**Kick-off: massage robot on a wheeled cart**

Physiotherapy clinics want to hand over long, repetitive back massage and keep the therapist for assessment. We will build a massage robot: a wheeled cart with a touchscreen and a six-axis collaborative arm, carrying a warmed kneading head with a suction cup. It stands beside an ordinary treatment bed. We plan 200 a year. It is a premium product: cost matters, but after safety.

**Treatment**
- Reach at least 800 mm, from the shoulder joint to the last wrist joint.
- Payload 5 kg at an ISO 9409-1-50-4-M6 tool flange.
- Strokes of up to 80 N, with at least 100 kneading turns a minute.
- Contact surface at about 40 °C.
- Suction never more than 50 kPa below room pressure.
- Whatever part of the head touches the patient comes off without tools for washing.

**Safety**
- Therapist and patient can each stop it at once, and the suction must then let go.
- Contact above 150 N stops the arm.
- After a stop or a mains failure the arm must not drop, and one person must be able to lift it off the patient.
- Design to IEC 60601-1.

**Cart**
- It passes an 800 mm doorway with arm and screen folded in, wheels turned any way.
- It weighs no more than 140 kg.
- Parked, it stands on a 10° slope and does not tip under a 120 N push 1 m above the floor.
- The handle takes 500 N from someone leaning on it.
- The screen can be turned toward the therapist, and its support takes a 50 N push.

**Surroundings**
- Indoors, with massage oil, hair and daily wiping.
- 230 V through an IEC 60320 C14 inlet, about 400 W in normal use.

Processes and suppliers are open.

The designer's answer:

**1. What the loads are**

Three cases size the machine.
- **Arm stretched level with 5 kg.** The payload, hung straight below the last wrist joint, gives 5 × 9.81 × 0.922 = 45 N m at the shoulder. I estimate the arm's own weight at another 60 N m, so 105 N m in all.
- **A massage stroke.** 80 N of push, with 48 N of drag if dry skin rubs at 0.6.
- **People.** 500 N on the handle, 120 N against the cart at 1 m, 50 N on the screen.

**2. Where the arm stands: on a face leaning 45° toward the bed**

An upright base on the same spot would put the shoulder straight above it. The leaning base carries the shoulder 152 × sin 45° = 107 mm nearer the patient and leaves the rear slope free for controls. The price is that the base joint now feels gravity: about 105 × sin 45° = 74 N m.

The links are 425, 395 and 102 mm, which gives 922 mm of reach.

**3. Two joint sizes, three of each**

| | Base, shoulder, elbow | Wrist |
|---|---|---|
| Motor | 400 W, 48 V | 100 W, 48 V |
| Strain wave gear | size 25, 100:1 | size 17, 100:1 |
| Rated / peak | 87 / 157 N m | 22 / 42 N m |

- One small size everywhere fails: its 42 N m peak is far below the shoulder's 105.
- One large size everywhere is too heavy. Its bought parts weigh 2.35 kg against 0.70. Three more at the wrist add about 5 × 9.81 × 0.85 = 42 N m, and even with the head alone the shoulder would carry about 120 N m, against a rating of 87.

Axis by axis:
- **Shoulder:** 105 N m with full payload is over its rating and under its peak, so only for short spells. With the 2 kg head alone it is about 78 N m, inside the rating.
- **Base:** about 74 N m from gravity.
- **Elbow:** about 45 N m.
- **Wrist 1:** 48 × 0.287 + 80 × 0.102 = 22 N m, less about 5 N m of hanging weight, leaves 17.
- **Wrist 2:** 48 × 0.287 = 14 N m.
- **Wrist 3:** it sees little more than the kneading drag on a 6 mm radius.

Each large output is held by 16 M4 screws on a 38.5 mm radius. At about 3.9 kN each and a friction of 0.12 they grip with 16 × 3.9 × 0.12 × 38.5 = 288 N m. The brake holds 1.7 × 100 = 170 N m, so a dead arm stays up.

The crossed roller bearing in each gear carries the link. The rotor runs in two ball bearings, the front one locked and the rear one sprung.

**4. Kneading without twisting the tubes**

A tip on a single crank would turn with it and wind up the suction tube and heater leads. Three cranks with a 6 mm throw, geared 1:1 from the middle, move the tip in a circle and keep its heading.
- Drag asks 48 × 0.006 = 0.29 N m; the motor gives 1 N m at 120 rpm.
- Each crank pin runs in a 626 ball bearing and takes 80 / 3 = 27 N of a centred stroke.

The cup is 42 mm across. A relief valve at 40 kPa limits the pull to 0.04 × 1,385 mm² = 55 N. One silicone skin covers lip, cup and finger. It pulls off by hand with its filter, which is changed for each patient.

**5. Leads inside the arm, hose outside**

Two 48 V wires and a signal cable pass from joint to joint through the hollow shafts. The wrist's lined bore is 9 mm. The 4 mm suction tube and the 5.5 mm head cable already need 9.5 mm side by side, before the bus. They run in a 33 mm hose outside, locked in a gland at each end, with the camera's lead beside them as far as the forearm. The hose's loops limit the base to 50° each way and the wrist to a quarter turn from its working pose.

**6. A narrow cart, ballasted against tipping**

The front castors stand 458 mm apart and the rear ones 362. With pedals turned outward the cart is 707 mm wide. Front castors set wider would need outriggers beyond the skirt, where feet catch on them, so I use ballast: three 20 mm steel plates, about 29 kg. They sit 90 mm off centre, against the shoulder and the screen.

With these three the parts add up to about 126 kg, with the centre of gravity 540 mm up and 50 mm toward the bed. With the castors trailing inward:
- sideways: 126 × 9.81 × 0.165 = 204 N m
- toward the bed: 126 × 9.81 × 0.146 = 180 N m
- needed: 120 × 1.0 = 120 N m

Without ballast the centre moves 27 mm aside, and 97 × 9.81 × 0.138 = 131 N m is too little once the arm stretches out.

These sums hold with the arm folded in. With the arm stretched sideways the cart stands to only about 10°, which leaves 126 × 9.81 × 0.540 × tan 10° = 118 N m. Stretched over the bed it leaves less: the shoulder stands right above the line on which the cart would tip, so the 78 N m of arm and head come off in full, and 180 − 78 = 102 N m remain. Either way the same push would tip it. So two more 20 mm plates, 10 kg together, lie on the first three, 100 mm back from the middle, away from the bed: they add 10 × 9.81 × 0.296 = 29 N m toward the bed and, where the track is narrower, 10 × 9.81 × 0.155 = 15 sideways, which makes 131 and 133. They bring the cart to about 136 kg, or 138 kg with hose and leads; 20 kg there would take it past 140.

**7. A steel frame takes the main loads, not the skins**

Four 30 × 2 square tubes join an 8 mm base plate to a 6 mm top plate. Two 10 mm cheeks on top carry the arm's 12 mm plate and the deck.

A 5 mm steel plate runs under the handle. Someone leaning on the middle of the handle bends the bridge between the two hand slots: 500 × 0.030 = 15 N m on about 50 × 5 mm, or 72 MPa against a yield of 235. Where the plate leaves the cheeks, 500 × 0.142 = 71 N m on two 62 mm strips makes 137 MPa. Behind a hand slot, 9 × 5 mm over a length of 90 sees 150 MPa with stiff ends, 300 with loose ones.

**8. Stopping and letting go**

The deck button and the patient's hand switch open the same two-channel relay. The head and pump stop and a valve vents the cup. The motors brake the arm, and half a second later the brakes close. A release button opens the brakes while the motors carry only the arm's weight. A battery feeds it for five minutes after a mains failure. After that nothing opens the brakes: a hand release is needed, and isn't in the model yet. The force sensor and the joints' currents each stop the arm at 120 N.

**9. Processes for 200 a year**

- **Joint housings and forearm elbow:** sand-cast A356, cored, with seats bored afterwards.
- **Shells and deck:** 4 mm ABS, thermoformed and routed. The body splits at its widest plane, and its sides have 2° of draft.
- **Frame, shelves, brackets:** laser-cut or sawn S235, welded or screwed.
- **Arm base, tubes, collars, flanges:** turned 6061-T6.
- **Joint caps, 600 of each size:** moulded ABS.
- **Hose clips, hose bracket, head cover:** printed PA12, which needs no tool.
- **Bought:** motors, gears, brakes, encoders, sensor, camera, screen, castors, supplies, pump and valves.

**10. Order of assembly**

1. Build and run in each joint on the bench, and store its zero.
2. Weld the frame; fit castors and ballast.
3. Load the shelves and slide them in from behind.
4. Fit the arm plate and post; close the shells on blocks that float about 2 mm; fit deck and lid.
5. Join the arm from the base outward, threading the leads; fit caps and bands.
6. Build and test the head; fit sensor, adapter, head and hose.
7. Fit the screen; test earth, stops and stability; close the door.

**11. Service**

- The 266 mm shelves come out through the door frame's 276 mm opening.
- The head leaves with three screws, its plug, a push-in tube and the camera's lead.
- Each joint's board lies under a cap with three screws.

**12. Check against the brief**

| Target | Verdict |
|---|---|
| Reach 800 mm | met, 922 mm |
| Payload 5 kg | met within peak torque, 105 of 157 N m; not continuous at full stretch, where 87 is rated: open until the time it can be held is worked out |
| 80 N strokes | met by torque; wrist 1 needs 17 of 22 N m |
| 100 turns a minute | met, 120 |
| 40 °C surface | to be tested; the heater limits itself at 43 °C, because IEC 60601-1 allows no more on skin for ten minutes or longer; it may warm up more slowly than one that goes to 45 °C, and must still be shown to bring the outside of the silicone to 40 °C |
| Suction 50 kPa | the relief valve opens at 40 kPa; the peak at the pump's full flow is to be tested |
| Washable without tools | met |
| Stops, suction release, 150 N limit | set at 120 N; to be tested |
| Arm holds and can be lifted off | brake 170 against 105 N m; lifting to be tested, and not possible after the battery's five minutes |
| 800 mm doorway | met, 707 mm |
| 140 kg | estimated at 138 kg with hose and leads, too close to call; to be weighed, and any excess taken off the frame |
| 10° slope, parked | estimated at 15° toward the bed with the arm folded in; to be tested |
| 120 N push | met by estimate with the arm folded in, 180 N m against 120. Not shown with it stretched out: 131 toward the bed and 133 sideways rest on estimated weights, and 5 kg at the flange leaves 131 − 27 = 104 and 133 − 22 = 111, both misses. The wheelbase must grow toward the bed and the rear castors must stand wider; to be tested |
| Handle 500 N | met in the middle, 137 MPa; not shown one-handed over a hand slot, up to 300 MPa: the strip behind it must be made deeper, then tested |
| Screen turned toward the therapist | met, it swivels 80° and tilts 50° |
| Screen support 50 N | met in bending: 50 × 0.44 = 22 N m and the screen's weight make about 27 MPa in the post, against 235; the set screws' hold against twist to be tested |
| Oil, hair and wiping | joints and head are sealed; to be tested |
| 230 V, 400 W | C14 fitted; draw to be measured, supplies give 900 W |
| IEC 60601-1 | not shown: both supplies must first be specified with medical isolation; then to be tested |
| Cost | not costed |

Trade-offs, the second still open:
- The two rear ballast plates make the cart 10 kg heavier to push.
- The joints have no hard stops; software limits their travel. That stays open: a fault could tear the hose, so base and wrist need stops or a safety-rated limit.
- The caps seal on soft foam, because three screws in thin ABS cannot squeeze solid rubber.

design.py (build123d, millimetres) builds the pieces and their assembly, and ends with product, the parts list, where each made piece names the folder of its shop programs. Its other words: bodies: what moves as one, the first standing still; joins: how the copies of a body hold; joints: a tree, each at 0 in the pose drawn; stops: copies that meet at the end of a range; loops: pins that close a linkage; couples: gears, screws, belts and cables; cables: drawn only; order: each copy with the way it comes from, and how far; show: about six seconds of the product at work; yearly: how many are made in a year; spec: the ratings, loads, sizes and flows of such a product; drives: what moves each axis; tools: tool points with their payload. Part 1 of 5:

FILE: design.py
"""Massage robot: a wheeled cart with a touchscreen, a six-axis collaborative arm and a warmed kneading head with a suction cup."""

import functools
from math import acos, atan2, cos, degrees, radians, sin, tan
from types import SimpleNamespace as Sizes

from build123d import *


# ---------------------------------------------------------------- cart: shells
SHELL_WALL = 4
SHELL_GAP = 0.25  # each half's distance from the parting
SIDE_DRAFT = 2
SKIRT_Z = 142
REAR_FOOT = (-271, 275)  # y and z where the leaning rear face starts
LEAN = 7.5
REAR_TOP_Z, FRONT_TOP_Z = 872, 802  # under the deck
FRONT_KNEE = [(754, 0), (763, 2), (772, 7), (FRONT_TOP_Z, 32)]  # height, and how far the front draws back there
# height, half width, half depth, half width at the corner, corner radius
SKIRT_ROWS = [(SKIRT_Z, 281, 303, 234, 75), (176, 281, 303, 234, 75), (183, 280, 302, 233, 74), (REAR_FOOT[1], 255, -REAR_FOOT[0], 217, 62)]
BODY_TOP = (205, 186, 32)  # half width, half width at the corner, corner radius
RECESS_W, RECESS_H, RECESS_Y, RECESS_Z, RECESS_DRAFT = 82, 66, -261, 194, 7
RECESS_CORNER, RECESS_FLOOR_R, RECESS_RIM_R = 6, 3, 8
INLET_Z, INLET_CUT = 227, (28, 48)  # IEC 60320 C14 module with fuse and switch
FITTING_X = 106
PORT_CUT, TRAP_CUT = 22.2, 20
RATING_PLATE, RATING_PLATE_X, RATING_HOLE = (80, 50, 0.5), 160, (2, 3)  # its corner holes: diameter, and distance from the edges
DOOR_W, DOOR_H, DOOR_R, DOOR_FOOT, PANEL_GAP = 300, 488, 10, 9, 0.6
DOOR_SCREW_X, DOOR_SCREW_UP, DOOR_MAGNET, DOOR_FREE = 51, 10, (110, 11), 50
VENT_L, VENT_W, VENT_PITCH, VENT_ROWS, VENT_UP = 160, 7, 16, 8, 330  # front vents

# ---------------------------------------------------------------- cart: deck
DECK_EDGE, DECK_SLOPE = (-325, 895), 24  # y and z of the handle's edge
RIM_EDGE, RIM_SLOPE = (-334, 870), 12
# rear, front, half widths at the rear corner, the belly and the front corner, place of the belly, rear and front corner radii
DECK_TOP_PLAN = (-3, 320, 184, 208, 196, 175, 48, 52)
DECK_RIM_PLAN = (0, None, 196, 226, 210, 300, 55, 80)  # wider at the rear corners for draft
DECK_ROUND = 8
SLOT_X, SLOT_V, SLOT_L, SLOT_W, SLOT_ROUND = 84, 29, 124, 34, 3
GRIP_T, GRIP_PLAN, GRIP_REAR, GRIP_TAPER, GRIP_R = 15, (364, 56), 3, 12, 40
LID_W, LID_L, LID_V, LID_R = 360, 192, 177, 30
NOTCH_X, NOTCH_W, NOTCH_D = 111, 27, 3
BUTTON_X, BUTTON_V = 94, 111
STOP_HOLE, START_HOLE, KNOB_HOLE = 16.2, 19.2, 10.2
POST_HOLE, POST_HOLE_V = (46, 60), 184
LID_MAGNET = (150, 62)
DECK_PLATE_T, DECK_PLATE_LAP, DECK_SCREW_V, DECK_THREAD, BUTTON_WAY = 5, 11, (165, 250), 13, (32, 46)
HOOD_WALL = (190, 202, 75)  # half widths at its top and its foot, and how far that lies under the deck's top
HOOD_PLAN, HOOD_OPENING = (4, 578.5, 192, 221.3, 205.3, 300, 51, 76), (139.5, 555.5, 188.5, 212.5, 193.5, 341, 34, 34)  # like the deck's plans
ARM_HOLE_D, HOSE_EXIT, GLAND_D = 155, (112, -70), 44
RELEASE_AT, HOLSTER_AT, HAND_SOCKET_AT, HOLSTER, HOLSTER_LEDGE = (122, 4), (112, 68), (72, 85), (32, 45), 36  # on the face toward the bed
HAND_SWITCH, HAND_BUTTON, HAND_TAIL = (24, 64), (14, 5), 16  # diameters and lengths

# ---------------------------------------------------------------- arm: skeleton and pose
MOUNT_AT, MOUNT_TILT = (89, 858), 45
BASE_TO_SHOULDER, UPPER_ARM, FOREARM, ELBOW_OFFSET, WRIST_STEP, WRIST_TO_FLANGE = 152, 425, 395, 117, 102, 100
POSE = Sizes(shoulder=68.5, elbow=148, wrist_1=122.5, wrist_2=4, wrist_3=-44)

# ---------------------------------------------------------------- arm: the two joint sizes
# Z runs along the joint toward its output, from the centre line of the branch; the branch points along X.
LARGE = Sizes(
    name="Large", body_d=116, wall=4.5, branch_d=112, branch=77, blend=8, front=57, mouth=58,
    seam=-46, slant=15, cap_end=-81, cap_d=110, cap_round=5, cap_wall=2.5, band_w=11.2,
    # what follows lies under the covers
    socket_d=100, socket=12, throat_d=88, link_at=5.5, link_screw=(4, 12), screws=8, gear_screws=12, output_screws=16, head_room=None,
    gear_d=110, gear=(18, 44), gear_r=51, gear_screw=(4, 45), output_d=85, output_r=38.5, output_screw=(4, 20), wave_d=61, pilot_d=64,
    ring=(-4, 8), cup_d=90, cup_flange=5, cup_back=(-30, -19), winding_d=76, lead_hole=(5, 39.8), spring=(0.4, 2, 3.5, 60), seal=(32, 4), nose=(22, 28),
    stator=(85, 52, -17, 8), rotor=(51, 28, -13, 4), bearing=("6805", 25, 37, 7), shaft_d=24, shaft_bore=20, flat=0.8, tube=(19, 14), tail=("6703", 17, 23, 4),
    spiral_walls=(1.6, 2.4), brake=(74, 14, 32), brake_screw=(3, 30), brake_pin=(3, 24), brake_pin_seat=5, brake_pilot=40,
    encoder=(74, 5), encoder_pilot=70, ring_screw=(3, 6), post_r=41, post_screw=3, posts=(35, 8), cap_screw=8,
    board=(92, 20), bus_d=2.6, bus_pitch=5, motor_lead_d=2, tube_plugs=(23, 26), branch_plugs=(29, 7), rim_plugs=41.5,
    gear_name="strain wave gear unit size 25, 100:1, hollow, with crossed roller bearing and lip seal", torque=(87, 157),
    motor_name="frameless servo motor 85 x 25, 48 V 400 W, 0.14 N m/A", brake_name="spring-applied brake 24 V 1.7 N m",
    grams=dict(stator=520, rotor=150, case=600, output=520, wave=120, brake=330, disc=38, head=30, motor_ring=20, output_ring=22))
SMALL = Sizes(
    name="Small", body_d=76, wall=3.5, branch_d=74, branch=56, blend=5, front=45, mouth=46,
    seam=-32, slant=12, cap_end=-64, cap_d=70, cap_round=3.5, cap_wall=2, band_w=9,
    # what follows lies under the covers
    socket_d=64, socket=10, throat_d=54, link_at=4.5, link_screw=(3, 10), screws=6, gear_screws=8, output_screws=12, head_room=(57, 6),
    gear_d=70, gear=(18, 36), gear_r=32, gear_screw=(3, 35), output_d=54, output_r=24, output_screw=(3, 16), wave_d=43, pilot_d=46,
    ring=(0, 10), cup_d=57, cup_flange=4, cup_back=(-19, -10.5), winding_d=45, lead_hole=(4, 22.8), spring=(0.3, 1.6, 3, 35), seal=(23, 3), nose=(15, 21),
    stator=(50, 30, -9, 10), rotor=(29.2, 19, -7, 7), bearing=("6803", 17, 26, 5), shaft_d=16, shaft_bore=13.5, flat=0.4, tube=(12.7, 10), tail=("6701", 12, 18, 4),
    spiral_walls=(1.2, 1.6), brake=(42, 13, 17.5), brake_screw=(2.5, 25), brake_pin=(2.5, 20), brake_pin_seat=4, brake_pilot=26,
    encoder=(42, 4), encoder_pilot=39.5, ring_screw=(2, 4), post_r=26, post_screw=2.5, posts=(30, 8), cap_screw=6,
    board=(62, 12), bus_d=1.5, bus_pitch=2.5, motor_lead_d=1.4, tube_plugs=(16, 30), branch_plugs=(18, 4.5), rim_plugs=26,
    gear_name="strain wave gear unit size 17, cup type, 100:1, hollow, with crossed roller bearing and lip seal", torque=(22, 42),
    motor_name="frameless servo motor 50 x 19, 48 V 100 W, 0.1 N m/A", brake_name="spring-applied brake 24 V 0.3 N m",
    grams=dict(stator=115, rotor=32, case=190, output=175, wave=50, brake=105, disc=10, head=14, motor_ring=5, output_ring=6))
GEAR_RATIO = 100
FIT, BOND, TIGHT = 0.04, 0.06, 0.02  # on diameter: a sliding pilot, a glue line, a press fit
BREAK = 0.3  # edges that sit in a turned corner
REBATE, BAND_T, BAND_GRIP, CAP_GAP, CAP_BEAD, PILOT, BOARD_T = 1, 1.5, 0.4, 0.8, 2.4, 2, 1.6
GASKET_T, LIP_PRESS = 1.2, 0.2  # free thickness; how far a rubber lip is drawn into what it wipes
LINER_T, POST_ANGLE, BRAKE_ANGLE, BRAKE_PIN_ANGLE, ROTOR_ANGLE = 0.5, 60, 0, 320, 180
BRAKE_DISC, BRAKE_GAP, PIN_SLOT = (3.5, 2), 0.2, 0.4  # the disc's depth in the brake and its thickness
SPIRAL_T, SPIRAL_PLAY, SPIRAL_GROOVE = 0.6, 0.04, (0.8, 0.4)  # the rings that lock the front bearing, and their grooves' width and depth
KEY_ANGLE = 3  # one link screw stands so far out of step, and each link fits one way only
MOTOR_LEAD_ANGLE, ENCODER_LEAD_ANGLE, BRAKE_LEAD_ANGLE, LEAD_LOOP = 90, 270, 220, 60  # the plugs, and how far round from them each lead starts
SIGNAL_D, THIN_LEAD_D, PLUG_UP, PHASE_PITCH = 2.5, 1.8, 3, 3
WRIST_OUTLET = (20, 250)  # radius and angle of the large driver's fused plug, which feeds the wrist
PLUG_PEG = (1.7, 3.2)  # Molex Nano-Fit: the holes for its two pegs, and how far they lie behind its mouth
BEARING_INNER = {"6805": 28.8, "6803": 19.9, "6703": 18.6, "6701": 13.6, "626": 10.2}

# ---------------------------------------------------------------- arm: base, links and tool flange
FOOT_D, FOOT_H, FOOT_R, FOOT_SCREW, FOOT_SEAT, FOOT_DOWEL, BASE_BORE = 149, 30, 66, (8, 30), 16, (6, 16), 102
FOOT_DOWEL_DEPTH, FOOT_SLOT = 10, 2  # in the foot
UPPER_TUBE, FORE_TUBE, TUBE_GLUE = (86, 3), (72, 2.5), 0.15
COLLAR_FLARE, SHOULDER_COLLAR, ELBOW_COLLAR, UPPER_LAP, TUBE_LAP = 32, 38, 8, 32, 22
LAP_PIN, LAP_PIN_AT, UPPER_PIN_ANGLE = (4, 10), 10, 102  # two cross pins clock each glued lap
WRIST_COLLAR_D, WRIST_COLLAR_AT, WRIST_COLLAR_NECK = 79, 260, 10
ELBOW_END, ELBOW_END_D, ELBOW_INNER_R, ELBOW_WALL = 67, 76, 6, 4.5
ELBOW_PLUG_ANGLES, WRIST_PLUG_AT = (16, 155), 43.5  # the screws that close the leak test's ports: along and round the bend; out along a wrist housing's branch
# ISO 9409-1-50-4-M6
FLANGE_D, FLANGE_BOSS, FLANGE_RECESS, FLANGE_R, FLANGE_THREAD, FLANGE_DOWEL, FLANGE_WEB = 63, 6.5, (31.5, 6.2), 25, 9, (6, 6.2), 16
TOOL_PORT_AT, TOOL_PORT_ANGLE, PORT_SEAT_D, CONVERTER = 72, 150, 12, (25.4, 10)
# IEC 61076-2 round connectors: thread, length behind the seat, hexagon and its height, end of the front thread, and where the lead leaves the angled plug
M8 = Sizes(d=8, behind=10, hexagon=(10, 3), nose=10, exit=(24, 0, 18))
M12 = Sizes(d=12, behind=12, hexagon=(14, 4), nose=13, exit=(32, 0, 24))
ELBOW_EXIT = (17, 0, 10)  # where the tube leaves a push-in elbow
CAMERA_LEAD_D, LEAD_CLIP, LEAD_CLIP_THREAD = 3.5, (7, 1, 6.5), 6  # a P-clip's width and thickness, and from its screw to its loop
FLANGE_CLIP_AT, FLANGE_CLIP_ANGLE = 85, 65
HOSE_D, CLIP_W, CLIP_T, CLIP_SLIT, CLIP_SLIT_ANGLE, EYE_FLARE = 33, 16, 3, 2, -65, (1.6, 5)
SADDLE_W, SADDLE_SCREW_ANGLE, CUFF_L = 42, 21, 40
UPPER_CLIP, FORE_CLIP = (262, 80, 0), (246, 60, 21)  # along the link, out from its axis, round it
# the bracket that anchors the hose on the tool flange, behind the force sensor
ANCHOR_ANGLE, ANCHOR_AT, ANCHOR_LEAN, ANCHOR_D, ANCHOR_T, ANCHOR_SPAN = 330, (84, 0, 16), 55, 66, 6, (-21, -9)
ANCHOR_STRAP, ANCHOR_WRAP, ANCHOR_W, ANCHOR_SCREW_ANGLE, ANCHOR_THREAD = 4, 104, 40, 40, 7.2

# ---------------------------------------------------------------- kneading head; Z from the tool flange
SENSOR_D, SENSOR_H, SENSOR_SEAT, SENSOR_R = 72, 24, 13, 26
ADAPTER_D, ADAPTER_T, ADAPTER_BORE, LOCK_SCREW_ANGLES = 76, 8, 24, (20, 140, 250)  # uneven: the head fits one way only
HEAD_D, HEAD_BORE, HEAD_COLLAR, HEAD_SPIGOT, PLATE_T, PILLAR_R, PILLARS = 84, 60, 17, 10, 6, 35, (30, 20)
HEAD_PORT_AT, HEAD_SOCKET_ANGLE, HEAD_SEAT_D, AIR_ANGLE, AIR_R, INNER_ELBOW_TURN = 40, 50, 17, 282, 36, -130
LOCK_THREAD, PILLAR_THREAD, COVER_THREAD, BARB_THREAD = 10.5, 9.5, 6.5, 6.5
KNEAD_MOTOR, KNEAD_BOSS, KNEAD_SCREW_R = (37, 54), 12, 15.5
MODULE, TEETH, FACE_W, BACKLASH, HUB_D, SET_SCREW_AT = 1, 21, 8, 0.15, 14, 12
CRANK_SHAFT_D, CRANK_FLAT, CRANK_D, CRANK_T, THROW = 6, 0.5, 21, 6, 6
ORBIT_BEARING, PIN_SHOULDER_D, PIN_THREAD, PIN_WASHER = ("626", 6, 19, 6), 8, 6.5, (9, 3.2, 0.8)
BUSH_D, BUSH_FLANGE, END_PLAY, THRUST = 10, (14, 2), 0.2, (14, 5)
LEAD_BUSH, LEAD_BUSH_R, TUBE_ANGLE, WINDOW_W = (8, 10), 25, 180, 18
HEATER_SOCKET, HEATER_PLUG, HEATER_SOCKET_ANGLE = (9.5, 8.4, 4.4), (4, 6.8, 3.2), 125  # length, width, height; the plug passes the lead bush
ORBIT_D, ORBIT_T, ORBIT_GAP, ORBIT_BORE, CORE_D, CORE_T, CORE_SCREW_R, CORE_THREAD, PIN_POCKET = 88, 10, 1, 16, 78, 10, 34, 7, (16, 5)
CUP_ROOT_D, CUP_RIM_D, CUP_RIM_Z, CUP_D, CUP_DEPTH, FINGER_D = 56, 52, 33, 42, 8, 20
SKIN_T, SKIN_GRIP, SKIN_BEAD, LIP_H, LIP_R = 2, 0.5, (2, 3), 11, 2.5
LINING, LINING_R, CUP_FILTER, CUP_FILTER_R, FILTER_GRIP, FILTER_WAY, FILTER_WELL = 1.5, 3, (8, 4), 15.5, 0.3, 5, (11.5, 6)
HEATER, HEATER_Z, BARB_R, BARB_HOLE, AIR_WAY = (12, 26), 5, 19, 9, 2.5
COVER_WALL, COVER_END, COVER_GAP, COVER_LIP_D, COVER_SCREW_AT, WIPER = 2.7, 5.5, 0.8, 66, 54.5, (75, 69, 3)
COVER_SCREW_ANGLES, HATCH_SCREW_ANGLES, HATCH_EDGE, HATCH_TOP, HATCH_LAP, HATCH_GAP = (90, 270, 330), (140, 220), -8, 126, 3, 0.3
CAMERA, CAMERA_R, CAMERA_AT, CAMERA_SHELF, CAMERA_SCREW_Y = (42, 23), 68, 64, 5, 10

# ---------------------------------------------------------------- cart: chassis
BASE_Z, BASE_T, BASE_INSET = 146, 8, 8
BALLAST, BALLAST_PLATES, BALLAST_X, BALLAST_SCREW = (260, 236, 20), 3, 90, (100, 88)  # off centre, against the shoulder and the screen
REAR_BALLAST, REAR_BALLAST_PLATES, REAR_BALLAST_Y, REAR_BALLAST_SCREWS = (260, 125, 20), 2, -100, [(15, -100), (95, -100)]  # on top of it, against the stretched arm
UPRIGHT, UPRIGHT_AT = (30, 2), (150, 140)
RAIL_W, RAIL_T, RAIL_Z, SHELF_SCREW = 50, 6, (300, 425, 555), (124, 95)
SHELF_W, SHELF_L, SHELF_T = 266, 310, 4
TOP_Z, TOP_T, TOP_WINDOW = 734, 6, (84, 190)
CHEEK_X, CHEEK_T, CHEEK_REAR, CHEEK_WEB = 62, 10, -186, 38
ARM_PLATE, ARM_PLATE_T, ARM_PLATE_BORE, ARM_PLATE_SCREW_Y = 160, 12, 40, 62
BLOCK, BLOCK_L, BLOCK_HOLE_AT, GLUE, FLOAT_HOLE, BLOCK_WASHER = 20, 34, 21, 0.1, 8, (16, 1.5)
SEAM_STRIP, SEAM_L = (24, 2), 440
FOOT_BLOCK_X, FOOT_BLOCK_Y, TOP_BLOCK_Y = 70, 40, 25
FRAME_T, FRAME_LAP, FRAME_IN = 3, (3, 7), (12, 22)
MAGNET = (10, 2)
FAN, FAN_AT, FAN_HOLES, FILTER = (80, 25), (62, -203), 71.5, (92, 3)
EARTH_STUD_AT, LUG_T, LUG_BARREL = (-150, -205), 0.8, (10, 0, 11)
# name: its shelf, counted from below, x, y, width, length, height
UNITS = {"Arm supply": (0, -51, 0, 127, 250, 41), "Auxiliary supply": (0, 67, 48, 97, 159, 30), "Mains filter": (0, 67, -95, 52, 70, 30),
         "Backup unit": (1, -62, 110, 100, 56, 45), "Battery": (1, -82, -2, 60, 100, 55), "Battery isolator": (1, -20, 30, 58, 44, 45),
         "Speed module": (1, -22, -37, 50, 36, 35), "Head fuse block": (1, 27, -37, 40, 36, 45), "Output module": (1, 62, 72, 100, 120, 35), "Suction pump": (1, 80, -85, 60, 95, 58),
         "Vacuum regulator": (1, 16, -108, 50, 50, 55), "Vent valve": (1, -38, -108, 32, 48, 34), "Relief valve": (1, -86, -108, 32, 48, 30),
         "Arm controller": (2, -54, 30, 120, 200, 55), "Computer": (2, 63, 58, 104, 140, 45),
         "Safety relay": (2, 60, -85, 100, 90, 78), "Braking resistor": (2, -54, -120, 110, 30, 18)}
EAR, EAR_T = 12, 2

# ---------------------------------------------------------------- cart: casters and screen
REAR_CASTERS = (181, -236, -37)  # half track, y, and the way they trail
FRONT_CASTERS = (229, 236, 143)  # as wide as the skirt allows
CASTER_TRAIL, WHEEL_D, WHEEL_HUB_D, WHEEL_W, FORK_W = 40, 100, 76, 20, 30
POST_Y, POST, POST_TOP = -165, (28, 2), 1118
POST_FOOT, POST_BOSS, POST_FOOT_R = (62, 8), (40, 55), 25.5
CLAMP_D, CLAMP_H, CLAMP_LUG, CLAMP_SLIT, CLAMP_SCREW_AT, CLAMP_SET_SCREW = 42, 30, (36, 20), 6, 28, (-9, 78)
SWING_Z, SWING_ANGLE, SWING_L, SWING_W, SWING_ROUND, SWING_END = 1040, 202, 259, 40, 6, (24, 50)
# along, up, corner radius
SWING_TOP = [(-20, 28, 0), (35, 57, 80), (150, 65, 500), (226, SWING_END[1], 40)]
SWING_UNDER = [(230, SWING_END[0], 30), (150, 37, 300), (75, 33, 90), (24, 0, 10), (-20, 0, 0)]
DUCT_SPAN, DUCT_W, DUCT_H, DUCT_WALL, DUCT_SCREWS = (52, 222), 34, 9, 1.6, (105, 165)
SWING_RANGE, SWIVEL_RANGE, TILT_RANGE = (-12, 140), (-55, 25), (-22, 28)
SWIVEL_PIN, SWIVEL_STOP_R, TILT_PIN, TILT_STOP_R, PIN_PLAY, STOP_H = (5, 20), 15, (4, 36), 10, 0.4, 5
PIN_BOND, POST_PLAY, SWING_BRAKE_Z = 0.03, 0.2, 16
KNUCKLE_D, KNUCKLE_W, KNUCKLE_R, KNUCKLE_BASE, PIVOT_D, PIVOT_L, TILT_Z = 40, 28, 14, 9, 16, 14, 76
SCREEN_YAW, SCREEN_TILT, SCREEN_ROLL = -29, 47, 4
SCREEN_W, SCREEN_H, SCREEN_T, SCREEN_HUMP, PICTURE = 378, 234, 22, 11, (344, 194)
VESA, VESA_PLATE, VESA_T, BRACKET_T, BRACKET_OUT = 75, 93, 4, 2.5, 22  # VESA 75
FRICTION_D, WASHER_T, DISC_SPRING = 15, 1.6, (12.5, 6.2, 0.7, 0.08)  # outside, bore, thickness, and what is left of its 0.3 cone

# ---------------------------------------------------------------- frames of the cart
PITCH = {2: 0.4, 2.5: 0.45, 3: 0.5, 4: 0.7, 5: 0.8, 6: 1, 8: 1.25, 12: 1.75}
CLEAR = {2.5: 2.9, 3: 3.4, 4: 4.5, 5: 5.5, 6: 6.6, 8: 9, 12: 13}
CSK_HEAD = 2.24
FLIP = Rot(180, 0, 0)
REAR_FACE = Pos(0, *REAR_FOOT) * Rot(90 - LEAN, 0, 0)
FRONT_FACE = Rot(0, 0, 180) * REAR_FACE
DOOR = REAR_FACE * Pos(0, DOOR_FOOT + DOOR_H / 2, 0)
INLET = Pos(0, RECESS_Y, INLET_Z) * Rot(90, 0, 0)
(_z0, _, _d0, _, _), (_z1, _, _d1, _, _) = SKIRT_ROWS[2:4]
SKIRT_LEAN = degrees(atan2(_d0 - _d1, _z1 - _z0))
SKIRT_FACE = Pos(0, -_d0 + (INLET_Z - _z0) * tan(radians(SKIRT_LEAN)), INLET_Z) * Rot(90 - SKIRT_LEAN, 0, 0)
PORT, TRAP, RATING = (SKIRT_FACE * Pos(x, 0, 0) for x in (FITTING_X, -FITTING_X, RATING_PLATE_X))
DECK = Pos(0, *DECK_EDGE) * Rot(DECK_SLOPE, 0, 0)
RIM = Pos(0, *RIM_EDGE) * Rot(-RIM_SLOPE, 0, 0)
MOUNT = Pos(0, *MOUNT_AT) * Rot(-MOUNT_TILT, 0, 0)
_crest = (MOUNT.inverse() * DECK * Pos(0, DECK_TOP_PLAN[1], 0)).position
FRONT_OVER_MOUNT = _crest.Z
DECK_RIM_PLAN = (DECK_RIM_PLAN[0], (FRONT_OVER_MOUNT - (MOUNT.inverse() * RIM).position.Z) / sin(radians(MOUNT_TILT - RIM_SLOPE)), *DECK_RIM_PLAN[2:])

LID = DECK * Pos(0, LID_V, 0)
BASE_TOP, TOP = BASE_Z + BASE_T, TOP_Z + TOP_T
LEVELS = [z + RAIL_T + SHELF_T for z in RAIL_Z]
CASTERS = [Pos(side * x, y, 0) * Rot(0, 0, turn) for x, y, turn in (REAR_CASTERS, FRONT_CASTERS) for side in (-1, 1)]
AXLE = Pos(CASTER_TRAIL, 0, WHEEL_D / 2) * Rot(90, 0, 0)
SWING = Pos(0, POST_Y, SWING_Z) * Rot(0, 0, SWING_ANGLE)
SWIVEL = SWING * Pos(SWING_L, 0, SWING_END[1] + 1) * Rot(0, 0, SCREEN_YAW - SWING_ANGLE)
KNUCKLE_H = TILT_Z - SWING_END[1] - 1
TILT = SWIVEL * Pos(0, 0, KNUCKLE_H) * Rot(SCREEN_TILT, 0, 0)
SCREEN = TILT * Pos(0, 0, BRACKET_OUT) * Rot(0, 0, SCREEN_ROLL)

# ---------------------------------------------------------------- frames of the arm: each joint's housing (J) and output (OUT)
J1 = OUT1 = MOUNT * Pos(0, 0, BASE_TO_SHOULDER) * Rot(0, 180, 0)
OUT2 = J1 * Pos(LARGE.branch + LARGE.mouth, 0, 0) * Rot(0, -90, 0)
J2 = OUT2 * Rot(0, 0, 180 + POSE.shoulder)
J3 = J2 * Pos(UPPER_ARM, 0, 0) * Rot(0, 0, 180)
OUT3 = J3 * Rot(0, 0, 180 - POSE.elbow)
J4 = OUT3 * Pos(FOREARM, 0, ELBOW_OFFSET) * Rot(0, 180, 0)
OUT4 = J4 * Rot(0, 0, 180 - POSE.wrist_1)
J5 = OUT4 * Pos(0, 0, WRIST_STEP) * Rot(0, 90, 0)
OUT5 = J5 * Rot(0, 0, 90 + POSE.wrist_2)
J6 = OUT5 * Pos(0, 0, WRIST_STEP) * Rot(0, 90, 0)
OUT6 = J6 * Rot(0, 0, 180 + POSE.wrist_3)
TOOL = OUT6 * Pos(0, 0, WRIST_TO_FLANGE)
LARGE.housings, LARGE.outputs, SMALL.housings, SMALL.outputs = (J1, J2, J3), (OUT1, OUT2, OUT3), (J4, J5, J6), (OUT4, OUT5, OUT6)
ALONG_X = Rot(0, 90, 0)
ADAPTER_TOP = SENSOR_H + ADAPTER_T
COVER_Z = ADAPTER_TOP + HEAD_COLLAR
PILLAR_Z = COVER_Z + HEAD_SPIGOT
MOTOR_PLATE_Z = PILLAR_Z + PILLARS[0]
CRANK_PLATE_Z = MOTOR_PLATE_Z + PLATE_T + PILLARS[1]
GEAR_Z = MOTOR_PLATE_Z + PLATE_T + BUSH_FLANGE[1] + END_PLAY
CRANK_Z = CRANK_PLATE_Z + PLATE_T + THRUST[1]
ORBIT_Z = CRANK_Z + CRANK_T + ORBIT_GAP
BEARING_SEAT = ORBIT_T - ORBIT_BEARING[3] - END_PLAY / 2
CRANK_R = MODULE * TEETH
ORBIT = TOOL * Pos(THROW, 0, ORBIT_Z)
ANCHOR = TOOL * Rot(0, 0, ANCHOR_ANGLE)
ANCHOR_EYE = Pos(*ANCHOR_AT) * Rot(0, 180 - ANCHOR_LEAN, 0)
WRIST_GLAND = ANCHOR * ANCHOR_EYE

for j in (LARGE, SMALL):  # levels that follow from the sizes
    j.plate_z = j.ring[1] + j.cup_flange
    j.front_bearing = j.gear[0] - 1 - j.bearing[3]
    j.rear_bearing = j.cup_back[1] - j.bearing[3]
    j.shaft_ring = j.front_bearing + j.bearing[3] + SPIRAL_PLAY
    j.bore_ring = j.front_bearing - SPIRAL_PLAY - SPIRAL_T
    j.plate_foot = j.front_bearing - 1.8
    j.seal_z = j.gear[0] + 0.5
    j.plate_top = j.seal_z + j.seal[1] + 1
    j.wave_seat = j.plate_top + 1.5
    j.shaft_top = j.mouth - 10
    j.nose_seal_z = j.shaft_top + 2
    j.nose_top = j.nose_seal_z + j.seal[1]
    j.brake_z = j.cup_back[0] - j.brake[1]
    j.shaft_end = j.brake_z - 1 - j.encoder[1]
    j.ring_seat = j.shaft_end - 1
    j.tail_z = j.ring_seat - j.encoder[1] - 0.5 - j.tail[3]
    j.tube_end = j.tail_z - BREAK
    j.board_z = j.cup_back[0] - j.posts[0]
    j.cap_seat = j.board_z - BOARD_T - j.posts[1]
    j.tube_seat = j.mouth + j.socket / 2
    j.flange_web = j.tube_seat + 1.5


# ================================================================ sketches and holes that many pieces share
def section(*corners):
    """Half section for a revolve about Z, from (radius, z) or (radius, z, chamfer)."""
    points = []
    for before, here, after in zip(corners[-1:] + corners[:-1], corners, corners[1:] + corners[:1]):
        spot = Vector(here[:2])
        points += [spot + (Vector(end[:2]) - spot).normalized() * here[2] for end in (before, after)] if len(here) > 2 else [spot]
    with BuildSketch(Plane.XZ) as sketch:
        with BuildLine():
            Polyline(*points, close=True)
        make_face()
    return sketch.sketch


def ring_of(radius, count, start=0.0):
    """Evenly spaced points on a circle."""
    return [(radius * cos(radians(start + 360 * k / count)), radius * sin(radians(start + 360 * k / count))) for k in range(count)]


def corners_of(x, y):
    return [(x, y), (-x, y), (-x, -y), (x, -y)]


def radial(radius, z, count, start=None):
    """Places round a cylinder, each with Z pointing outward."""
    start = 180 / count if start is None else start
    return [Rot(0, 0, start + 360 * k / count) * Pos(radius, 0, z) * Rot(0, 90, 0) for k in range(count)]


def keyed(radius, z, count):
    """Places round a cylinder, the first of them out of step."""
    first, *others = radial(radius, z, count)
    return [Rot(0, 0, -KEY_ANGLE) * first, *others]


def on_face(points, z):
    return [Pos(x, y, z) for x, y in points]


def rod(diameter, z0, z1, points=((0, 0),), mode=Mode.ADD):
    with Locations(*on_face(points, (z0 + z1) / 2)):
        Cylinder(diameter / 2, abs(z1 - z0), mode=mode)


def bore(diameter, z0, z1, points=((0, 0),)):
    rod(diameter, z0, z1, points, Mode.SUBTRACT)


def block(x0, x1, y0, y1, z0, z1, mode=Mode.ADD):
    with Locations(((x0 + x1) / 2, (y0 + y1) / 2, (z0 + z1) / 2)):
        Box(abs(x1 - x0), abs(y1 - y0), abs(z1 - z0), mode=mode)


def drill(places, diameter, depth, above=0.0):
    """Holes that run down the Z axis of each place."""
    with Locations(*[place * Pos(0, 0, (above - depth) / 2) for place in places]):
        Cylinder(diameter / 2, depth + above, mode=Mode.SUBTRACT)


def tap(places, size, depth, above=0.0):
    """Blind tapped holes: the core drill runs three pitches past the thread."""
    drill(places, size, depth, above)
    drill(places, size - PITCH[size], depth + 3 * PITCH[size])


def countersink(places, size, depth, above=0.0):
    """Clearance holes with seats for ISO 10642 heads."""
    head = CSK_HEAD * size
    drill(places, CLEAR[size], depth)
    if above:
        drill(places, head, 0, above)
    with Locations(*[place * Pos(0, 0, -head / 4) for place in places]):
        Cone(0, head / 2, head / 2, mode=Mode.SUBTRACT)


def rounded_outline(corners, plane=Plane.XY):
    """A closed outline from (x, y, corner radius)."""
    with BuildSketch(plane) as sketch:
        with BuildLine():
            Polyline(*[c[:2] for c in corners], close=True)
        make_face()
        for x, y, radius in corners:
            if radius:
                fillet(sketch.vertices().sort_by_distance((x, y, 0))[0], radius)
    return sketch.sketch


def arc_slot(plane, radius, width, start, end):
    with BuildSketch(plane) as sketch:
        with BuildLine(mode=Mode.PRIVATE):
            arc = CenterArc((0, 0), radius, start, end - start)
        SlotArc(arc, width)
    return sketch.sketch


def hexagon(across_flats, z0, z1, mode=Mode.ADD):
    with BuildSketch(Plane.XY.offset(z0)) as sketch:
        RegularPolygon(across_flats / 2, 6, major_radius=False)
    extrude(sketch.sketch, amount=z1 - z0, mode=mode)


def slab(width, length, radius, z0, z1, at=(0, 0), mode=Mode.ADD):
    with BuildSketch(Plane.XY.offset(z0)) as sketch:
        with Locations(at):
            RectangleRounded(width, length, radius)
    extrude(sketch.sketch, amount=z1 - z0, mode=mode)


def sleeve(outside, inside, z0, z1, broken=0.0):
    with BuildPart() as part:
        rod(outside, z0, z1)
        bore(inside, z0, z1)
        if broken:
            chamfer(part.edges().filter_by(GeomType.CIRCLE), broken)
    return part.part


# ================================================================ standard parts
SOCKET_HEAD = {2.5: (4.5, 2), 3: (5.5, 2.5), 4: (7, 3), 5: (8.5, 4), 6: (10, 5), 8: (13, 6)}  # head and key
BUTTON_HEAD = {3: (5.7, 1.65, 2), 4: (7.6, 2.2, 2.5)}
TAPPING_HEAD = {2.9: (5.5, 2.4), 4.2: (8, 3.4)}


@functools.cache
def cap_screw(size, length):
    head, key = SOCKET_HEAD[size]
    with BuildPart() as screw:
        revolve(section((0, -length), (size / 2, -length, 0.1 * size), (size / 2, 0), (head / 2, 0), (head / 2, size, 0.08 * size), (0, size)), Axis.Z)
        hexagon(key, 0.45 * size, size, Mode.SUBTRACT)
    return screw.part


@functools.cache
def countersunk_screw(size, length):
    head = CSK_HEAD * size
    with BuildPart() as screw:
        revolve(section((0, -length), (size / 2, -length, 0.1 * size), (size / 2, (size - head) / 2), (head / 2, 0), (0, 0)), Axis.Z)
        hexagon(BUTTON_HEAD[size][2], -0.44 * size, 0, Mode.SUBTRACT)
    return screw.part


@functools.cache
def button_screw(size, length):
    head, high, key = BUTTON_HEAD[size]
    with BuildPart() as screw:
        revolve(section((0, -length), (size / 2, -length, 0.1 * size), (size / 2, 0), (head / 2, 0), (head / 2, 0.2 * high), (0.42 * head, 0.55 * high), (0.27 * head, high), (0, high)), Axis.Z)
        hexagon(key, 0.4 * high, high, Mode.SUBTRACT)
    return screw.part


@functools.cache
def tapping_screw(size, length):
    head, high = TAPPING_HEAD[size]
    with BuildPart() as screw:
        revolve(section((0, -length), (0.1 * size, -length), (size / 2, 0.8 * size - length), (size / 2, 0), (head / 2, 0), (head / 2, high, 0.4 * high), (0, high)), Axis.Z)
    return screw.part


def set_screw(size, length):
    with BuildPart() as screw:
        revolve(section((0, -length), (size / 2, -length, 0.1 * size), (size / 2, 0), (0, 0)), Axis.Z)
        hexagon(size / 2, -0.39 * length, 0, Mode.SUBTRACT)
    return screw.part


def nut(size, across_flats, height):
    with BuildPart() as part:
        hexagon(across_flats, 0, height)
        bore(size, 0, height)
    return part.part


def lock_nut(size, across_flats, height, collar):
    with BuildPart() as part:
        hexagon(across_flats, 0, height)
        revolve(section((0, height), (0.47 * across_flats, height), (0.4 * across_flats, height + collar), (0, height + collar)), Axis.Z)
        bore(size, 0, height + collar)
    return part.part


def dowel(diameter, length):
    with BuildPart() as pin:
        revolve(section((0, 0), (diameter / 2, 0, 0.1 * diameter), (diameter / 2, length, 0.1 * diameter), (0, length)), Axis.Z)
    return pin.part


def disc(diameter, height):
    with BuildPart() as part:
        rod(diameter, 0, height)
    return part.part


def hex_pillar(size, length, stud=None):
    """Male-female standoff: it stands on z = 0 with its stud below."""
    with BuildPart() as pillar:
        hexagon(SOCKET_HEAD[size][0], 0, length)
        rod(size, -(stud or 2 * size), 0)
        bore(size, max(length - 3 * size, 1.5), length)
    return pillar.part


def flanged_bush(inside, outside, length, flange_d, flange_t):
    with BuildPart() as bush:
        revolve(section((inside / 2, -length), (outside / 2, -length, BREAK), (outside / 2, 0), (flange_d / 2, 0), (flange_d / 2, flange_t), (inside / 2, flange_t, BREAK)), Axis.Z)
    return bush.part


# ================================================================ cart: shells, door and deck
def depth_at(z):
    return -REAR_FOOT[0] - (z - REAR_FOOT[1]) * tan(radians(LEAN))


def body_row(z, back=0.0):
    share = (z - REAR_FOOT[1]) / (REAR_TOP_Z - REAR_FOOT[1])
    _, width, _, corner, radius = SKIRT_ROWS[-1]
    width, corner, radius = (low + (high - low) * share for low, high in zip((width, corner, radius), BODY_TOP))
    return z, width, depth_at(z) - back, corner, radius


def body_plan(z, width, depth, corner, radius, inset=0.0, inset_ends=None):
    """The cart's barrel-shaped plan at one height."""
    width, corner, radius, depth = width - inset, corner - 0.8 * inset, radius - inset, depth - (inset if inset_ends is None else inset_ends)
    with BuildSketch(Plane.XY.offset(z)) as sketch:
        with BuildLine():
            for sy in (1, -1):
                for sx in (1, -1):
                    TangentArc((sx * width, 0), (sx * corner, sy * depth), tangent=(-sx * sin(radians(SIDE_DRAFT)), sy * cos(radians(SIDE_DRAFT))))
                Line((-corner, sy * depth), (corner, sy * depth))
        make_face()
        fillet([v for v in sketch.vertices() if abs(v.Y) > 1], radius)
    return sketch.sketch


def recess_shape(grow):
    """The pocket for the mains inlet, with draft all round."""
    with BuildPart() as pocket:
        for out in (0, 50):
            more = 2 * (grow * 0.9 + out * tan(radians(RECESS_DRAFT)))
            with BuildSketch(Plane.XZ.offset(out - RECESS_Y - grow)):
                with Locations((0, RECESS_Z + RECESS_H / 2)):
                    RectangleRounded(RECESS_W + more, RECESS_H + more, RECESS_CORNER + more / 2)
        loft(ruled=True)
        fillet(pocket.faces().sort_by(Axis.Y)[-1].edges(), RECESS_FLOOR_R + grow)
    return pocket.part


@functools.cache
def body_shape(rear, wall=0.0, past=0.0):
    """The rear or front half's outer body; with a wall, the room inside it, which runs past both open ends."""
    (z0, back0), (z1, back1) = FRONT_KNEE[-2:]
    upper = [(REAR_TOP_Z + past, 0)] if rear else [*FRONT_KNEE[:-1], (z1 + past, back1 + past * (back1 - back0) / (z1 - z0))]
    rows = SKIRT_ROWS + [body_row(z, back) for z, back in upper]
    rows[0] = (SKIRT_Z - past, *rows[0][1:])
    plans = []
    for row in rows:
        spans = [(a, b) for a, b in zip(rows, rows[1:]) if row in (a, b)]
        sides, ends = ([atan2(a[i] - b[i], b[0] - a[0]) for a, b in spans] for i in (1, 2))
        side, end = sum(sides) / len(spans), sum(ends) / len(spans)
        mitre = wall / cos(ends[0] - end)  # the wall keeps its thickness round each knee
        drop = mitre * sin(end) * (len(spans) - 1)
        plans.append(body_plan(row[0] - drop, *row[1:], wall / cos(side) - drop * tan(side), mitre / cos(end) - drop * tan(end)))
    with BuildPart() as body:
        loft(plans, ruled=True)
        if rear:
            add(recess_shape(wall), mode=Mode.SUBTRACT)
            skirt = min(body.faces(), key=lambda f: f.distance_to(PORT.position))
            fillet(skirt.inner_wires()[0].edges(), RECESS_RIM_R - wall)
    return body.part


def half_shell(rear):
    with BuildPart() as shell:
        add(body_shape(rear))
        add(body_shape(rear, SHELL_WALL, 1), mode=Mode.SUBTRACT)
        split(bisect_by=Plane.XZ.offset(SHELL_GAP if rear else -SHELL_GAP), keep=Keep.TOP if rear else Keep.BOTTOM)
    return shell.part


def make_rear_shell():
    with BuildPart() as shell:
        add(half_shell(True))
        with BuildSketch(Plane(DOOR)):
            RectangleRounded(DOOR_W + 2 * PANEL_GAP, DOOR_H + 2 * PANEL_GAP, DOOR_R + PANEL_GAP)
        with BuildSketch(Plane(INLET)):
            RectangleRounded(*INLET_CUT, 3.2)
        with BuildSketch(Plane(PORT)):
            Circle(PORT_CUT / 2)
        with BuildSketch(Plane(TRAP)):
            Circle(TRAP_CUT / 2)
        extrude(amount=SHELL_WALL + 1, both=True, mode=Mode.SUBTRACT)
        drill([INLET * Pos(x, y, 0) for x, y in INLET_SCREWS], CLEAR[3], SHELL_WALL + 1)
    return shell.part


def vent_places():
    return [(0, VENT_UP + k * VENT_PITCH) for k in range(VENT_ROWS)]


def make_front_shell():
    with BuildPart() as shell:
        add(half_shell(False))
        with BuildSketch(Plane(FRONT_FACE)):
            with Locations(*vent_places()):
                SlotOverall(VENT_L, VENT_W)
        extrude(amount=SHELL_WALL + 1, both=True, mode=Mode.SUBTRACT)
    return shell.part


def deck_plan(plane, rear, front, rear_w, belly_w, front_w, belly_at, rear_r, front_r):
    with BuildSketch(plane) as sketch:
        with BuildLine():
            for side in (1, -1):
                ThreePointArc((side * rear_w, rear), (side * belly_w, belly_at), (side * front_w, front))
            Line((-rear_w, rear), (rear_w, rear))
            Line((-front_w, front), (front_w, front))
        make_face()
        corners = sketch.vertices().sort_by(Axis.Y)
        fillet(corners[:2], rear_r)
        fillet(sketch.vertices().sort_by(Axis.Y)[-2:], front_r)
    return sketch.sketch


@functools.cache
def deck_shape(wall=0.0, past=0.0):
    """The deck's outer body in the frame of its rim; with a wall, the room inside it."""
    def inset(plan, rear, side, front):
        return (plan[0] + rear, plan[1] - front, plan[2] - side + wall / 5, plan[3] - side, plan[4] - side + front / 12, plan[5], plan[6] - side, plan[7] - side)

    top = Plane(RIM.inverse() * DECK).offset(-wall)
    rim = inset(DECK_RIM_PLAN, wall, wall, wall / sin(radians(MOUNT_TILT - RIM_SLOPE)))
    with BuildPart() as deck:
        loft([deck_plan(Plane.XY, *rim), deck_plan(top, *inset(DECK_TOP_PLAN, 0.5 * wall, 0.95 * wall, 0.69 * wall))], ruled=True)
        crown = max(deck.faces().filter_by(GeomType.PLANE), key=lambda f: f.normal_at().dot(top.z_dir))
        fillet(crown.edges(), DECK_ROUND - wall)
        if past:
            extrude(deck.faces().sort_by(Axis.Z)[0], amount=past)
    return deck.part


def slot_sketch(plane):
    with BuildSketch(plane) as sketch:
        with Locations((-SLOT_X, SLOT_V), (SLOT_X, SLOT_V)):
            SlotOverall(SLOT_L, SLOT_W)
    return sketch.sketch


def lid_opening(plane):
    with BuildSketch(plane) as sketch:
        with Locations((0, LID_V)):
            RectangleRounded(LID_W + 2 * PANEL_GAP, LID_L + 2 * PANEL_GAP, LID_R + PANEL_GAP)
        with Locations((-NOTCH_X, LID_V - LID_L / 2), (NOTCH_X, LID_V - LID_L / 2)):
            RectangleRounded(NOTCH_W, 2 * (NOTCH_D + PANEL_GAP), 3.2)
    return sketch.sketch


def front_holes(plane):
    """For the arm, the hose, the release button, and the hand switch's holster and socket."""
    with BuildSketch(plane) as sketch:
        for centre, diameter in (((0, 0), ARM_HOLE_D), (HOSE_EXIT, GLAND_D + 0.4), (RELEASE_AT, START_HOLE), (HOLSTER_AT, HOLSTER[0] + 0.4), (HAND_SOCKET_AT, M12.d + 0.2)):
            with Locations(centre):
                Circle(diameter / 2)
    return sketch.sketch


def make_deck():
    top, front = Plane(RIM.inverse() * DECK), Plane(RIM.inverse() * MOUNT).offset(FRONT_OVER_MOUNT)
    with BuildPart() as deck:
        add(deck_shape())
        add(deck_shape(SHELL_WALL, 1), mode=Mode.SUBTRACT)
        extrude(slot_sketch(top), amount=SHELL_WALL + 0.5, both=True, mode=Mode.SUBTRACT)
        crown = min(deck.faces(), key=lambda f: f.distance_to(top.from_local_coords((0, LID_V))))
        fillet([edge for rim in crown.inner_wires() for edge in rim.edges()], SLOT_ROUND)
        extrude(lid_opening(top), amount=SHELL_WALL + 0.5, both=True, mode=Mode.SUBTRACT)
        extrude(front_holes(front), amount=SHELL_WALL + 2, both=True, mode=Mode.SUBTRACT)
    return deck.part


# ================================================================ arm: the pieces of a joint
def seam_plane(j, out=0.0):
    """The slanted plane where cap and housing meet; its normal points into the cap."""
    return Plane(Pos(0, 0, j.seam) * Rot(0, j.slant, 0) * FLIP).offset(out)


def seam_outline(j, diameter, out=0.0):
    """Where a cylinder about the joint's axis passes through that plane."""
    with BuildSketch(seam_plane(j, out)) as sketch:
        with Locations((out * tan(radians(j.slant)), 0)):
            Ellipse(diameter / 2 / cos(radians(j.slant)), diameter / 2)
    return sketch.sketch


def branch_frame(j):
    """The frame of the joint output that is plugged into this housing's branch."""
    return Pos(j.branch + j.mouth, 0, 0) * Rot(0, -90, 0)


def link_screws(j):
    """Countersunk screws through a socket into the flange in it, in the output's frame; the band hides them."""
    return keyed(j.branch_d / 2 - REBATE - 0.1, j.mouth + j.link_at, j.screws)


def socket_cut(j):
    """What is machined out of every link's mouth: the socket, room for the output screws' heads where the throat is close, the band's rebate and the screw seats."""
    inside, rebate, floor = j.socket_d / 2, j.branch_d / 2 - REBATE, j.mouth + j.socket
    with BuildPart() as cut:
        revolve(section((0, j.mouth - 1), (inside + 1.5, j.mouth - 1), (inside, j.mouth + 0.5), (inside, floor), (0, floor)), Axis.Z)
        revolve(section((rebate, j.mouth - 1), (rebate + 3, j.mouth - 1), (rebate + 3, j.mouth + j.band_w), (rebate, j.mouth + j.band_w)), Axis.Z)
        if j.head_room:
            rod(j.head_room[0], floor, floor + j.head_room[1])
        size = j.link_screw[0]
        for place in link_screws(j):
            revolve(section((0, -8), (CLEAR[size] / 2, -8), (CLEAR[size] / 2, (CLEAR[size] - CSK_HEAD * size) / 2), (CSK_HEAD * size / 2 + 0.2, 0.2), (0, 0.2)).moved(place), Axis(place))
    return cut.part


@functools.cache
def housing_body(name, stock=0.0):
    """The T of a housing, with stock on its three ends."""
    j = {"Large": LARGE, "Small": SMALL}[name]
    with BuildPart() as body:
        with Locations(Rot(0, 0, 180)):
            Cylinder(j.body_d / 2, 2.6 * j.body_d / 2 + 20)
        with Locations(Pos((j.branch + stock) / 2, 0, 0) * ALONG_X):
            Cylinder(j.branch_d / 2, j.branch + stock)
        fillet(body.edges().filter_by(GeomType.BSPLINE), j.blend)
        split(bisect_by=Plane.XY.offset(j.front + stock), keep=Keep.BOTTOM)
        split(bisect_by=seam_plane(j, stock), keep=Keep.BOTTOM)
    return body.part


def housing_room(j, stock=0.0, past=1.0):
    """The cored hollow. A ring stands in it that carries gear and motor; with stock, what the machined seats need is left on."""
    inside, branch, throat = j.body_d / 2 - j.wall, j.branch_d / 2 - j.wall, j.throat_d / 2
    seat, floor = j.cup_d / 2 - stock, j.branch - j.socket
    gear_room = (j.gear_d + 1) / 2 - stock if stock else inside
    with BuildPart() as branch_room:
        mouth = j.socket_d / 2 - stock if stock else throat
        side = section((0, 0), (branch, 0), (branch, floor - 5 - (branch - throat)), (throat, floor - 4), (throat, floor + stock), (mouth, floor + stock + 0.5), (mouth, j.branch + past), (0, j.branch + past))
        revolve(side.moved(ALONG_X), Axis.X)
        revolve(section((0, j.ring[0]), (j.body_d / 2 - 1, j.ring[0], 2), (j.body_d / 2 - 1, j.ring[1]), (0, j.ring[1])), Axis.Z, mode=Mode.SUBTRACT)
        rod(j.gear_d + 0.6, j.ring[0] + 2, j.ring[1] + stock, mode=Mode.SUBTRACT)
    back = j.seam - j.body_d / 2 * tan(radians(j.slant)) - past
    with BuildPart() as room:
        revolve(section((0, back), (inside, back), (inside, j.ring[0], 2), (seat, j.ring[0]), (seat, j.ring[1] + stock), (gear_room, j.ring[1] + stock),
                        (gear_room, j.front + past), (0, j.front + past)), Axis.Z)
        add(branch_room.part)
    return room.part


def gear_screw_points(j):
    return ring_of(j.gear_r, j.gear_screws, 180 / j.gear_screws)


HOUSING_CLIP = radial(SMALL.body_d / 2, sum(SMALL.ring) / 2, 1, 180)[0]
WRIST_PLUG, WRIST_PLUG_THREAD = Pos(WRIST_PLUG_AT, 0, -SMALL.branch_d / 2) * FLIP, 5.5
WRIST_PLUG_DEPTH = (SMALL.branch_d - SMALL.throat_d) / 2


def housing(j):
    """A wrist housing's throat is bored for the heads of the output screws, and its back is tapped for a clip of the camera's lead"""
    with BuildPart() as part:
        add(housing_body(j.name))
        add(housing_room(j), mode=Mode.SUBTRACT)
        bore(j.gear_d + 1, j.ring[1], j.front)
        with Locations((0, 0, j.ring[1] - 0.25)):
            Cone(j.cup_d / 2, j.cup_d / 2 + 0.5, 0.5, mode=Mode.SUBTRACT)
        bore(j.gear_screw[0], j.ring[0] - 2, j.ring[1], gear_screw_points(j))
        add(socket_cut(j).moved(branch_frame(j)), mode=Mode.SUBTRACT)
        if j is SMALL:
            tap([HOUSING_CLIP], 3, LEAD_CLIP_THREAD, above=1)
            tap([WRIST_PLUG], 3, WRIST_PLUG_THREAD, above=1)
            drill([WRIST_PLUG], 3 - PITCH[3], WRIST_PLUG_DEPTH)
    return part.part


def post_points(j):
    return ring_of(j.post_r, 3, POST_ANGLE)


def brake_points(j):
    return ring_of(j.brake[2], 3, BRAKE_ANGLE)


def brake_pin_point(j):
    return ring_of(j.brake[2], 1, BRAKE_PIN_ANGLE)[0]


def motor_lead_point(j):
    return ring_of(j.lead_hole[1], 1, MOTOR_LEAD_ANGLE + LEAD_LOOP)[0]

def motor_cup(j):
    """Holds the stator and the rear bearing. Its back carries the board, and the brake on a pilot and a dowel"""
    outside, flange, stator, seat, pilot = (j.cup_d - FIT) / 2, j.gear_d / 2, (j.stator[0] + BOND) / 2, j.bearing[2] / 2, (j.brake_pilot - FIT) / 2
    back, floor = j.cup_back
    with BuildPart() as cup:
        revolve(section((seat - 2, back - PILOT), (pilot, back - PILOT, 0.5), (pilot, back), (outside, back, 0.8), (outside, j.ring[1]), (flange, j.ring[1], 0.3),
                        (flange, j.plate_z, 0.3), (stator, j.plate_z, 0.5), (stator, j.stator[2]), (j.winding_d / 2, j.stator[2]), (j.winding_d / 2, floor), (seat, floor, 0.5),
                        (seat, j.rear_bearing - j.spring[1]), (seat - 2, j.rear_bearing - j.spring[1])), Axis.Z)
        bore(j.brake_pin[0] - TIGHT, back, back + j.brake_pin_seat, [brake_pin_point(j)])
        bore(CLEAR[j.gear_screw[0]], j.ring[1], j.plate_z, gear_screw_points(j))
        bore(j.brake_screw[0], back, floor, brake_points(j))
        bore(j.lead_hole[0], back, j.stator[2], [motor_lead_point(j)])
        tap([place * FLIP for place in on_face(post_points(j), back)], j.post_screw, 2 * j.post_screw + 1)
    return cup.part


def bore_groove(j):
    return sleeve(j.bearing[2] + 2 * SPIRAL_GROOVE[1], j.bearing[2], j.bore_ring, j.bore_ring + SPIRAL_GROOVE[0])


def shaft_groove(j):
    top = j.shaft_ring + SPIRAL_T
    return sleeve(j.bearing[1], j.bearing[1] - 2 * SPIRAL_GROOVE[1], top - SPIRAL_GROOVE[0], top)


def bearing_plate(j):
    """Closes the cup, holds the shaft seal, and centres the gear, which goes on with flange sealant.
    The front bearing is locked in it and on the shaft by spiral rings, and takes the wave generator's thrust both ways"""
    seat, spigot, pilot, flange = j.bearing[2] / 2, (j.stator[0] + BOND - FIT) / 2, (j.pilot_d - FIT) / 2, j.gear_d / 2
    low, shoulder, seal, hole = j.front_bearing, j.front_bearing + j.bearing[3], j.seal[0] / 2, j.bearing[1] / 2 + 1.5
    with BuildPart() as plate:
        revolve(section((seat, j.plate_foot, BREAK), (seat + 2, j.plate_foot, 0.5), (seat + 2, low), (spigot, low, 0.5),
                        (spigot, j.plate_z), (flange, j.plate_z, 0.3), (flange, j.gear[0], 0.3), (pilot, j.gear[0]),
                        (pilot, j.gear[0] + PILOT, 0.5), (seal + 3, j.gear[0] + PILOT), (seal + 3, j.plate_top, 0.5), (hole, j.plate_top), (hole, j.plate_top - 1),
                        (seal, j.plate_top - 1), (seal, shoulder, BREAK), (seat, shoulder)), Axis.Z)
        add(bore_groove(j), mode=Mode.SUBTRACT)
        bore(CLEAR[j.gear_screw[0]], j.plate_z, j.gear[0], gear_screw_points(j))
    return plate.part


def shaft_flats(j):
    """From and to: the flat that drives the wave generator, and the one that drives brake disc and encoder ring."""
    return (j.wave_seat + 1, j.shaft_top), (j.shaft_end, j.cup_back[0] - 1)


def rotor_shaft(j):
    """Hollow input shaft; its front journal and its nose run in the seals that keep the grease in the gear"""
    end, journal, magnet, hole, nose = j.shaft_d / 2, j.bearing[1] / 2, j.rotor[1] / 2, j.shaft_bore / 2, j.nose[0] / 2
    with BuildPart() as shaft:
        revolve(section((hole, j.shaft_end), (end, j.shaft_end, 0.4), (end, j.cup_back[0]), (journal, j.cup_back[0] + 1), (journal, j.cup_back[1]),
                        (magnet, j.cup_back[1], 0.3), (magnet, j.rotor[3]), (magnet + 1.5, j.rotor[3]), (magnet + 1.5, j.rotor[3] + 3), (magnet, j.rotor[3] + 3),
                        (magnet, j.front_bearing), (journal, j.front_bearing), (journal, j.wave_seat - 1), (end, j.wave_seat), (end, j.shaft_top, 0.4),
                        (nose, j.shaft_top), (nose, j.nose_top, BREAK), (hole, j.nose_top)), Axis.Z)
        add(shaft_groove(j), mode=Mode.SUBTRACT)
        for z0, z1 in shaft_flats(j):
            block(end - j.flat, end + 1, -end, end, z0, z1, Mode.SUBTRACT)
    return shaft.part


def output_points(j):
    """A full ring of 12.9 screws, between the link screws: it grips with 290 N m in the large joints and 76 in the small."""
    return ring_of(j.output_r, j.output_screws, 180 / j.output_screws)


def output_flange(j):
    """Bolted to the gear's output, and plugged into the next link"""
    outside, tube, low, top = (j.socket_d - FIT) / 2, (j.tail[1] + FIT) / 2, j.mouth - PILOT, j.mouth + j.socket
    well, pilot = j.output_r - 1.5 * j.output_screw[0], j.output_d / 2
    with BuildPart() as flange:
        revolve(section((tube, j.mouth, 0.5), (pilot, j.mouth), (pilot, low, 0.5), (outside, low, 0.3), (outside, top, 0.8), (well, top, 0.5), (well, j.flange_web),
                        (j.tube[1] / 2, j.flange_web, 0.6), (j.tube[1] / 2, j.tube_seat), (tube, j.tube_seat)), Axis.Z)
        bore(CLEAR[j.output_screw[0]], j.mouth, top, output_points(j))
        tap(keyed(outside, j.mouth + j.link_at, j.screws), j.link_screw[0], 2 * j.link_screw[0] + 1)
    return flange.part


def cable_tube(j):
    """Turns with the output and shields the cables from the rotor. Its tail carries the output encoder's ring against a shoulder and runs in a bearing,
    which holds it true while the glue in the flange sets"""
    outside, hole, end = j.tube[0] / 2, j.tube[1] / 2, (j.tail[1] - TIGHT) / 2
    with BuildPart() as tube:
        revolve(section((hole, j.tube_end, BREAK), (end, j.tube_end, BREAK), (end, j.ring_seat), (outside, j.ring_seat), (outside, j.mouth - 1), (end, j.mouth - 1),
                        (end, j.tube_seat, BREAK), (hole, j.tube_seat, BREAK)), Axis.Z)
    return tube.part


def cap_body(j, wall=0.0):
    """The cap's outer body, with a bead along its rim; with a wall, the room in it."""
    with BuildSketch(Plane.XY.offset(j.cap_end + wall) * FLIP) as crown:
        Circle(j.cap_d / 2 - wall)
    with BuildPart() as body:
        loft([seam_outline(j, j.body_d - 1 - 2 * wall, CAP_GAP), crown.sketch], ruled=True)
        fillet(body.faces().sort_by(Axis.Z)[0].edges(), j.cap_round - wall)
        if not wall:
            loft([seam_outline(j, j.body_d + 0.4, CAP_GAP), seam_outline(j, j.body_d + 0.2, CAP_GAP + CAP_BEAD)], ruled=True)
    return body.part


def cap(j):
    head = SOCKET_HEAD[j.post_screw][0] + 0.6
    seat = j.cap_seat - j.cap_wall
    with BuildPart() as part:
        add(cap_body(j))
        add(cap_body(j, j.cap_wall), mode=Mode.SUBTRACT)
        for place in on_face(post_points(j), 0):
            revolve(section((0, j.cap_end + 1), (head / 2 + 1.7, j.cap_end + 1), (head / 2 + 1.5, j.cap_seat), (0, j.cap_seat)).moved(place), Axis(place))
            revolve(section((0, j.cap_end), (head / 2 + 0.1, j.cap_end), (head / 2, seat), (CLEAR[j.post_screw] / 2, seat), (CLEAR[j.post_screw] / 2, j.cap_seat), (0, j.cap_seat)).moved(place),
                    Axis(place), mode=Mode.SUBTRACT)
    return part.part


def cap_gasket(j):
    """Soft closed-cell foam. It lies on the housing's slanted face, and the cap squeezes it by a third."""
    with BuildPart() as gasket:
        with BuildSketch():
            for radius, mode in ((j.body_d / 2, Mode.ADD), (j.body_d / 2 - j.wall, Mode.SUBTRACT)):
                Ellipse(radius / cos(radians(j.slant)), radius, mode=mode)
        extrude(amount=GASKET_T)
    return gasket.part


def band(j):
    """Rubber ring, stretched over a socket's screws; its lip wipes the next housing's face."""
    inside, outside, tip = j.branch_d / 2 - REBATE - BAND_GRIP, j.branch_d / 2 - REBATE + BAND_T, j.front - LIP_PRESS
    with BuildPart() as ring:
        revolve(section((inside, j.mouth + 0.5), (outside - 0.6, tip), (outside, tip), (outside, j.mouth + j.band_w, 0.3), (inside, j.mouth + j.band_w, BREAK)), Axis.Z)
    return ring.part


def board_flat(j):
    """The board is cut back to this X on the branch's side, where the bus passes it."""
    return j.cup_d / 2 - 1.5
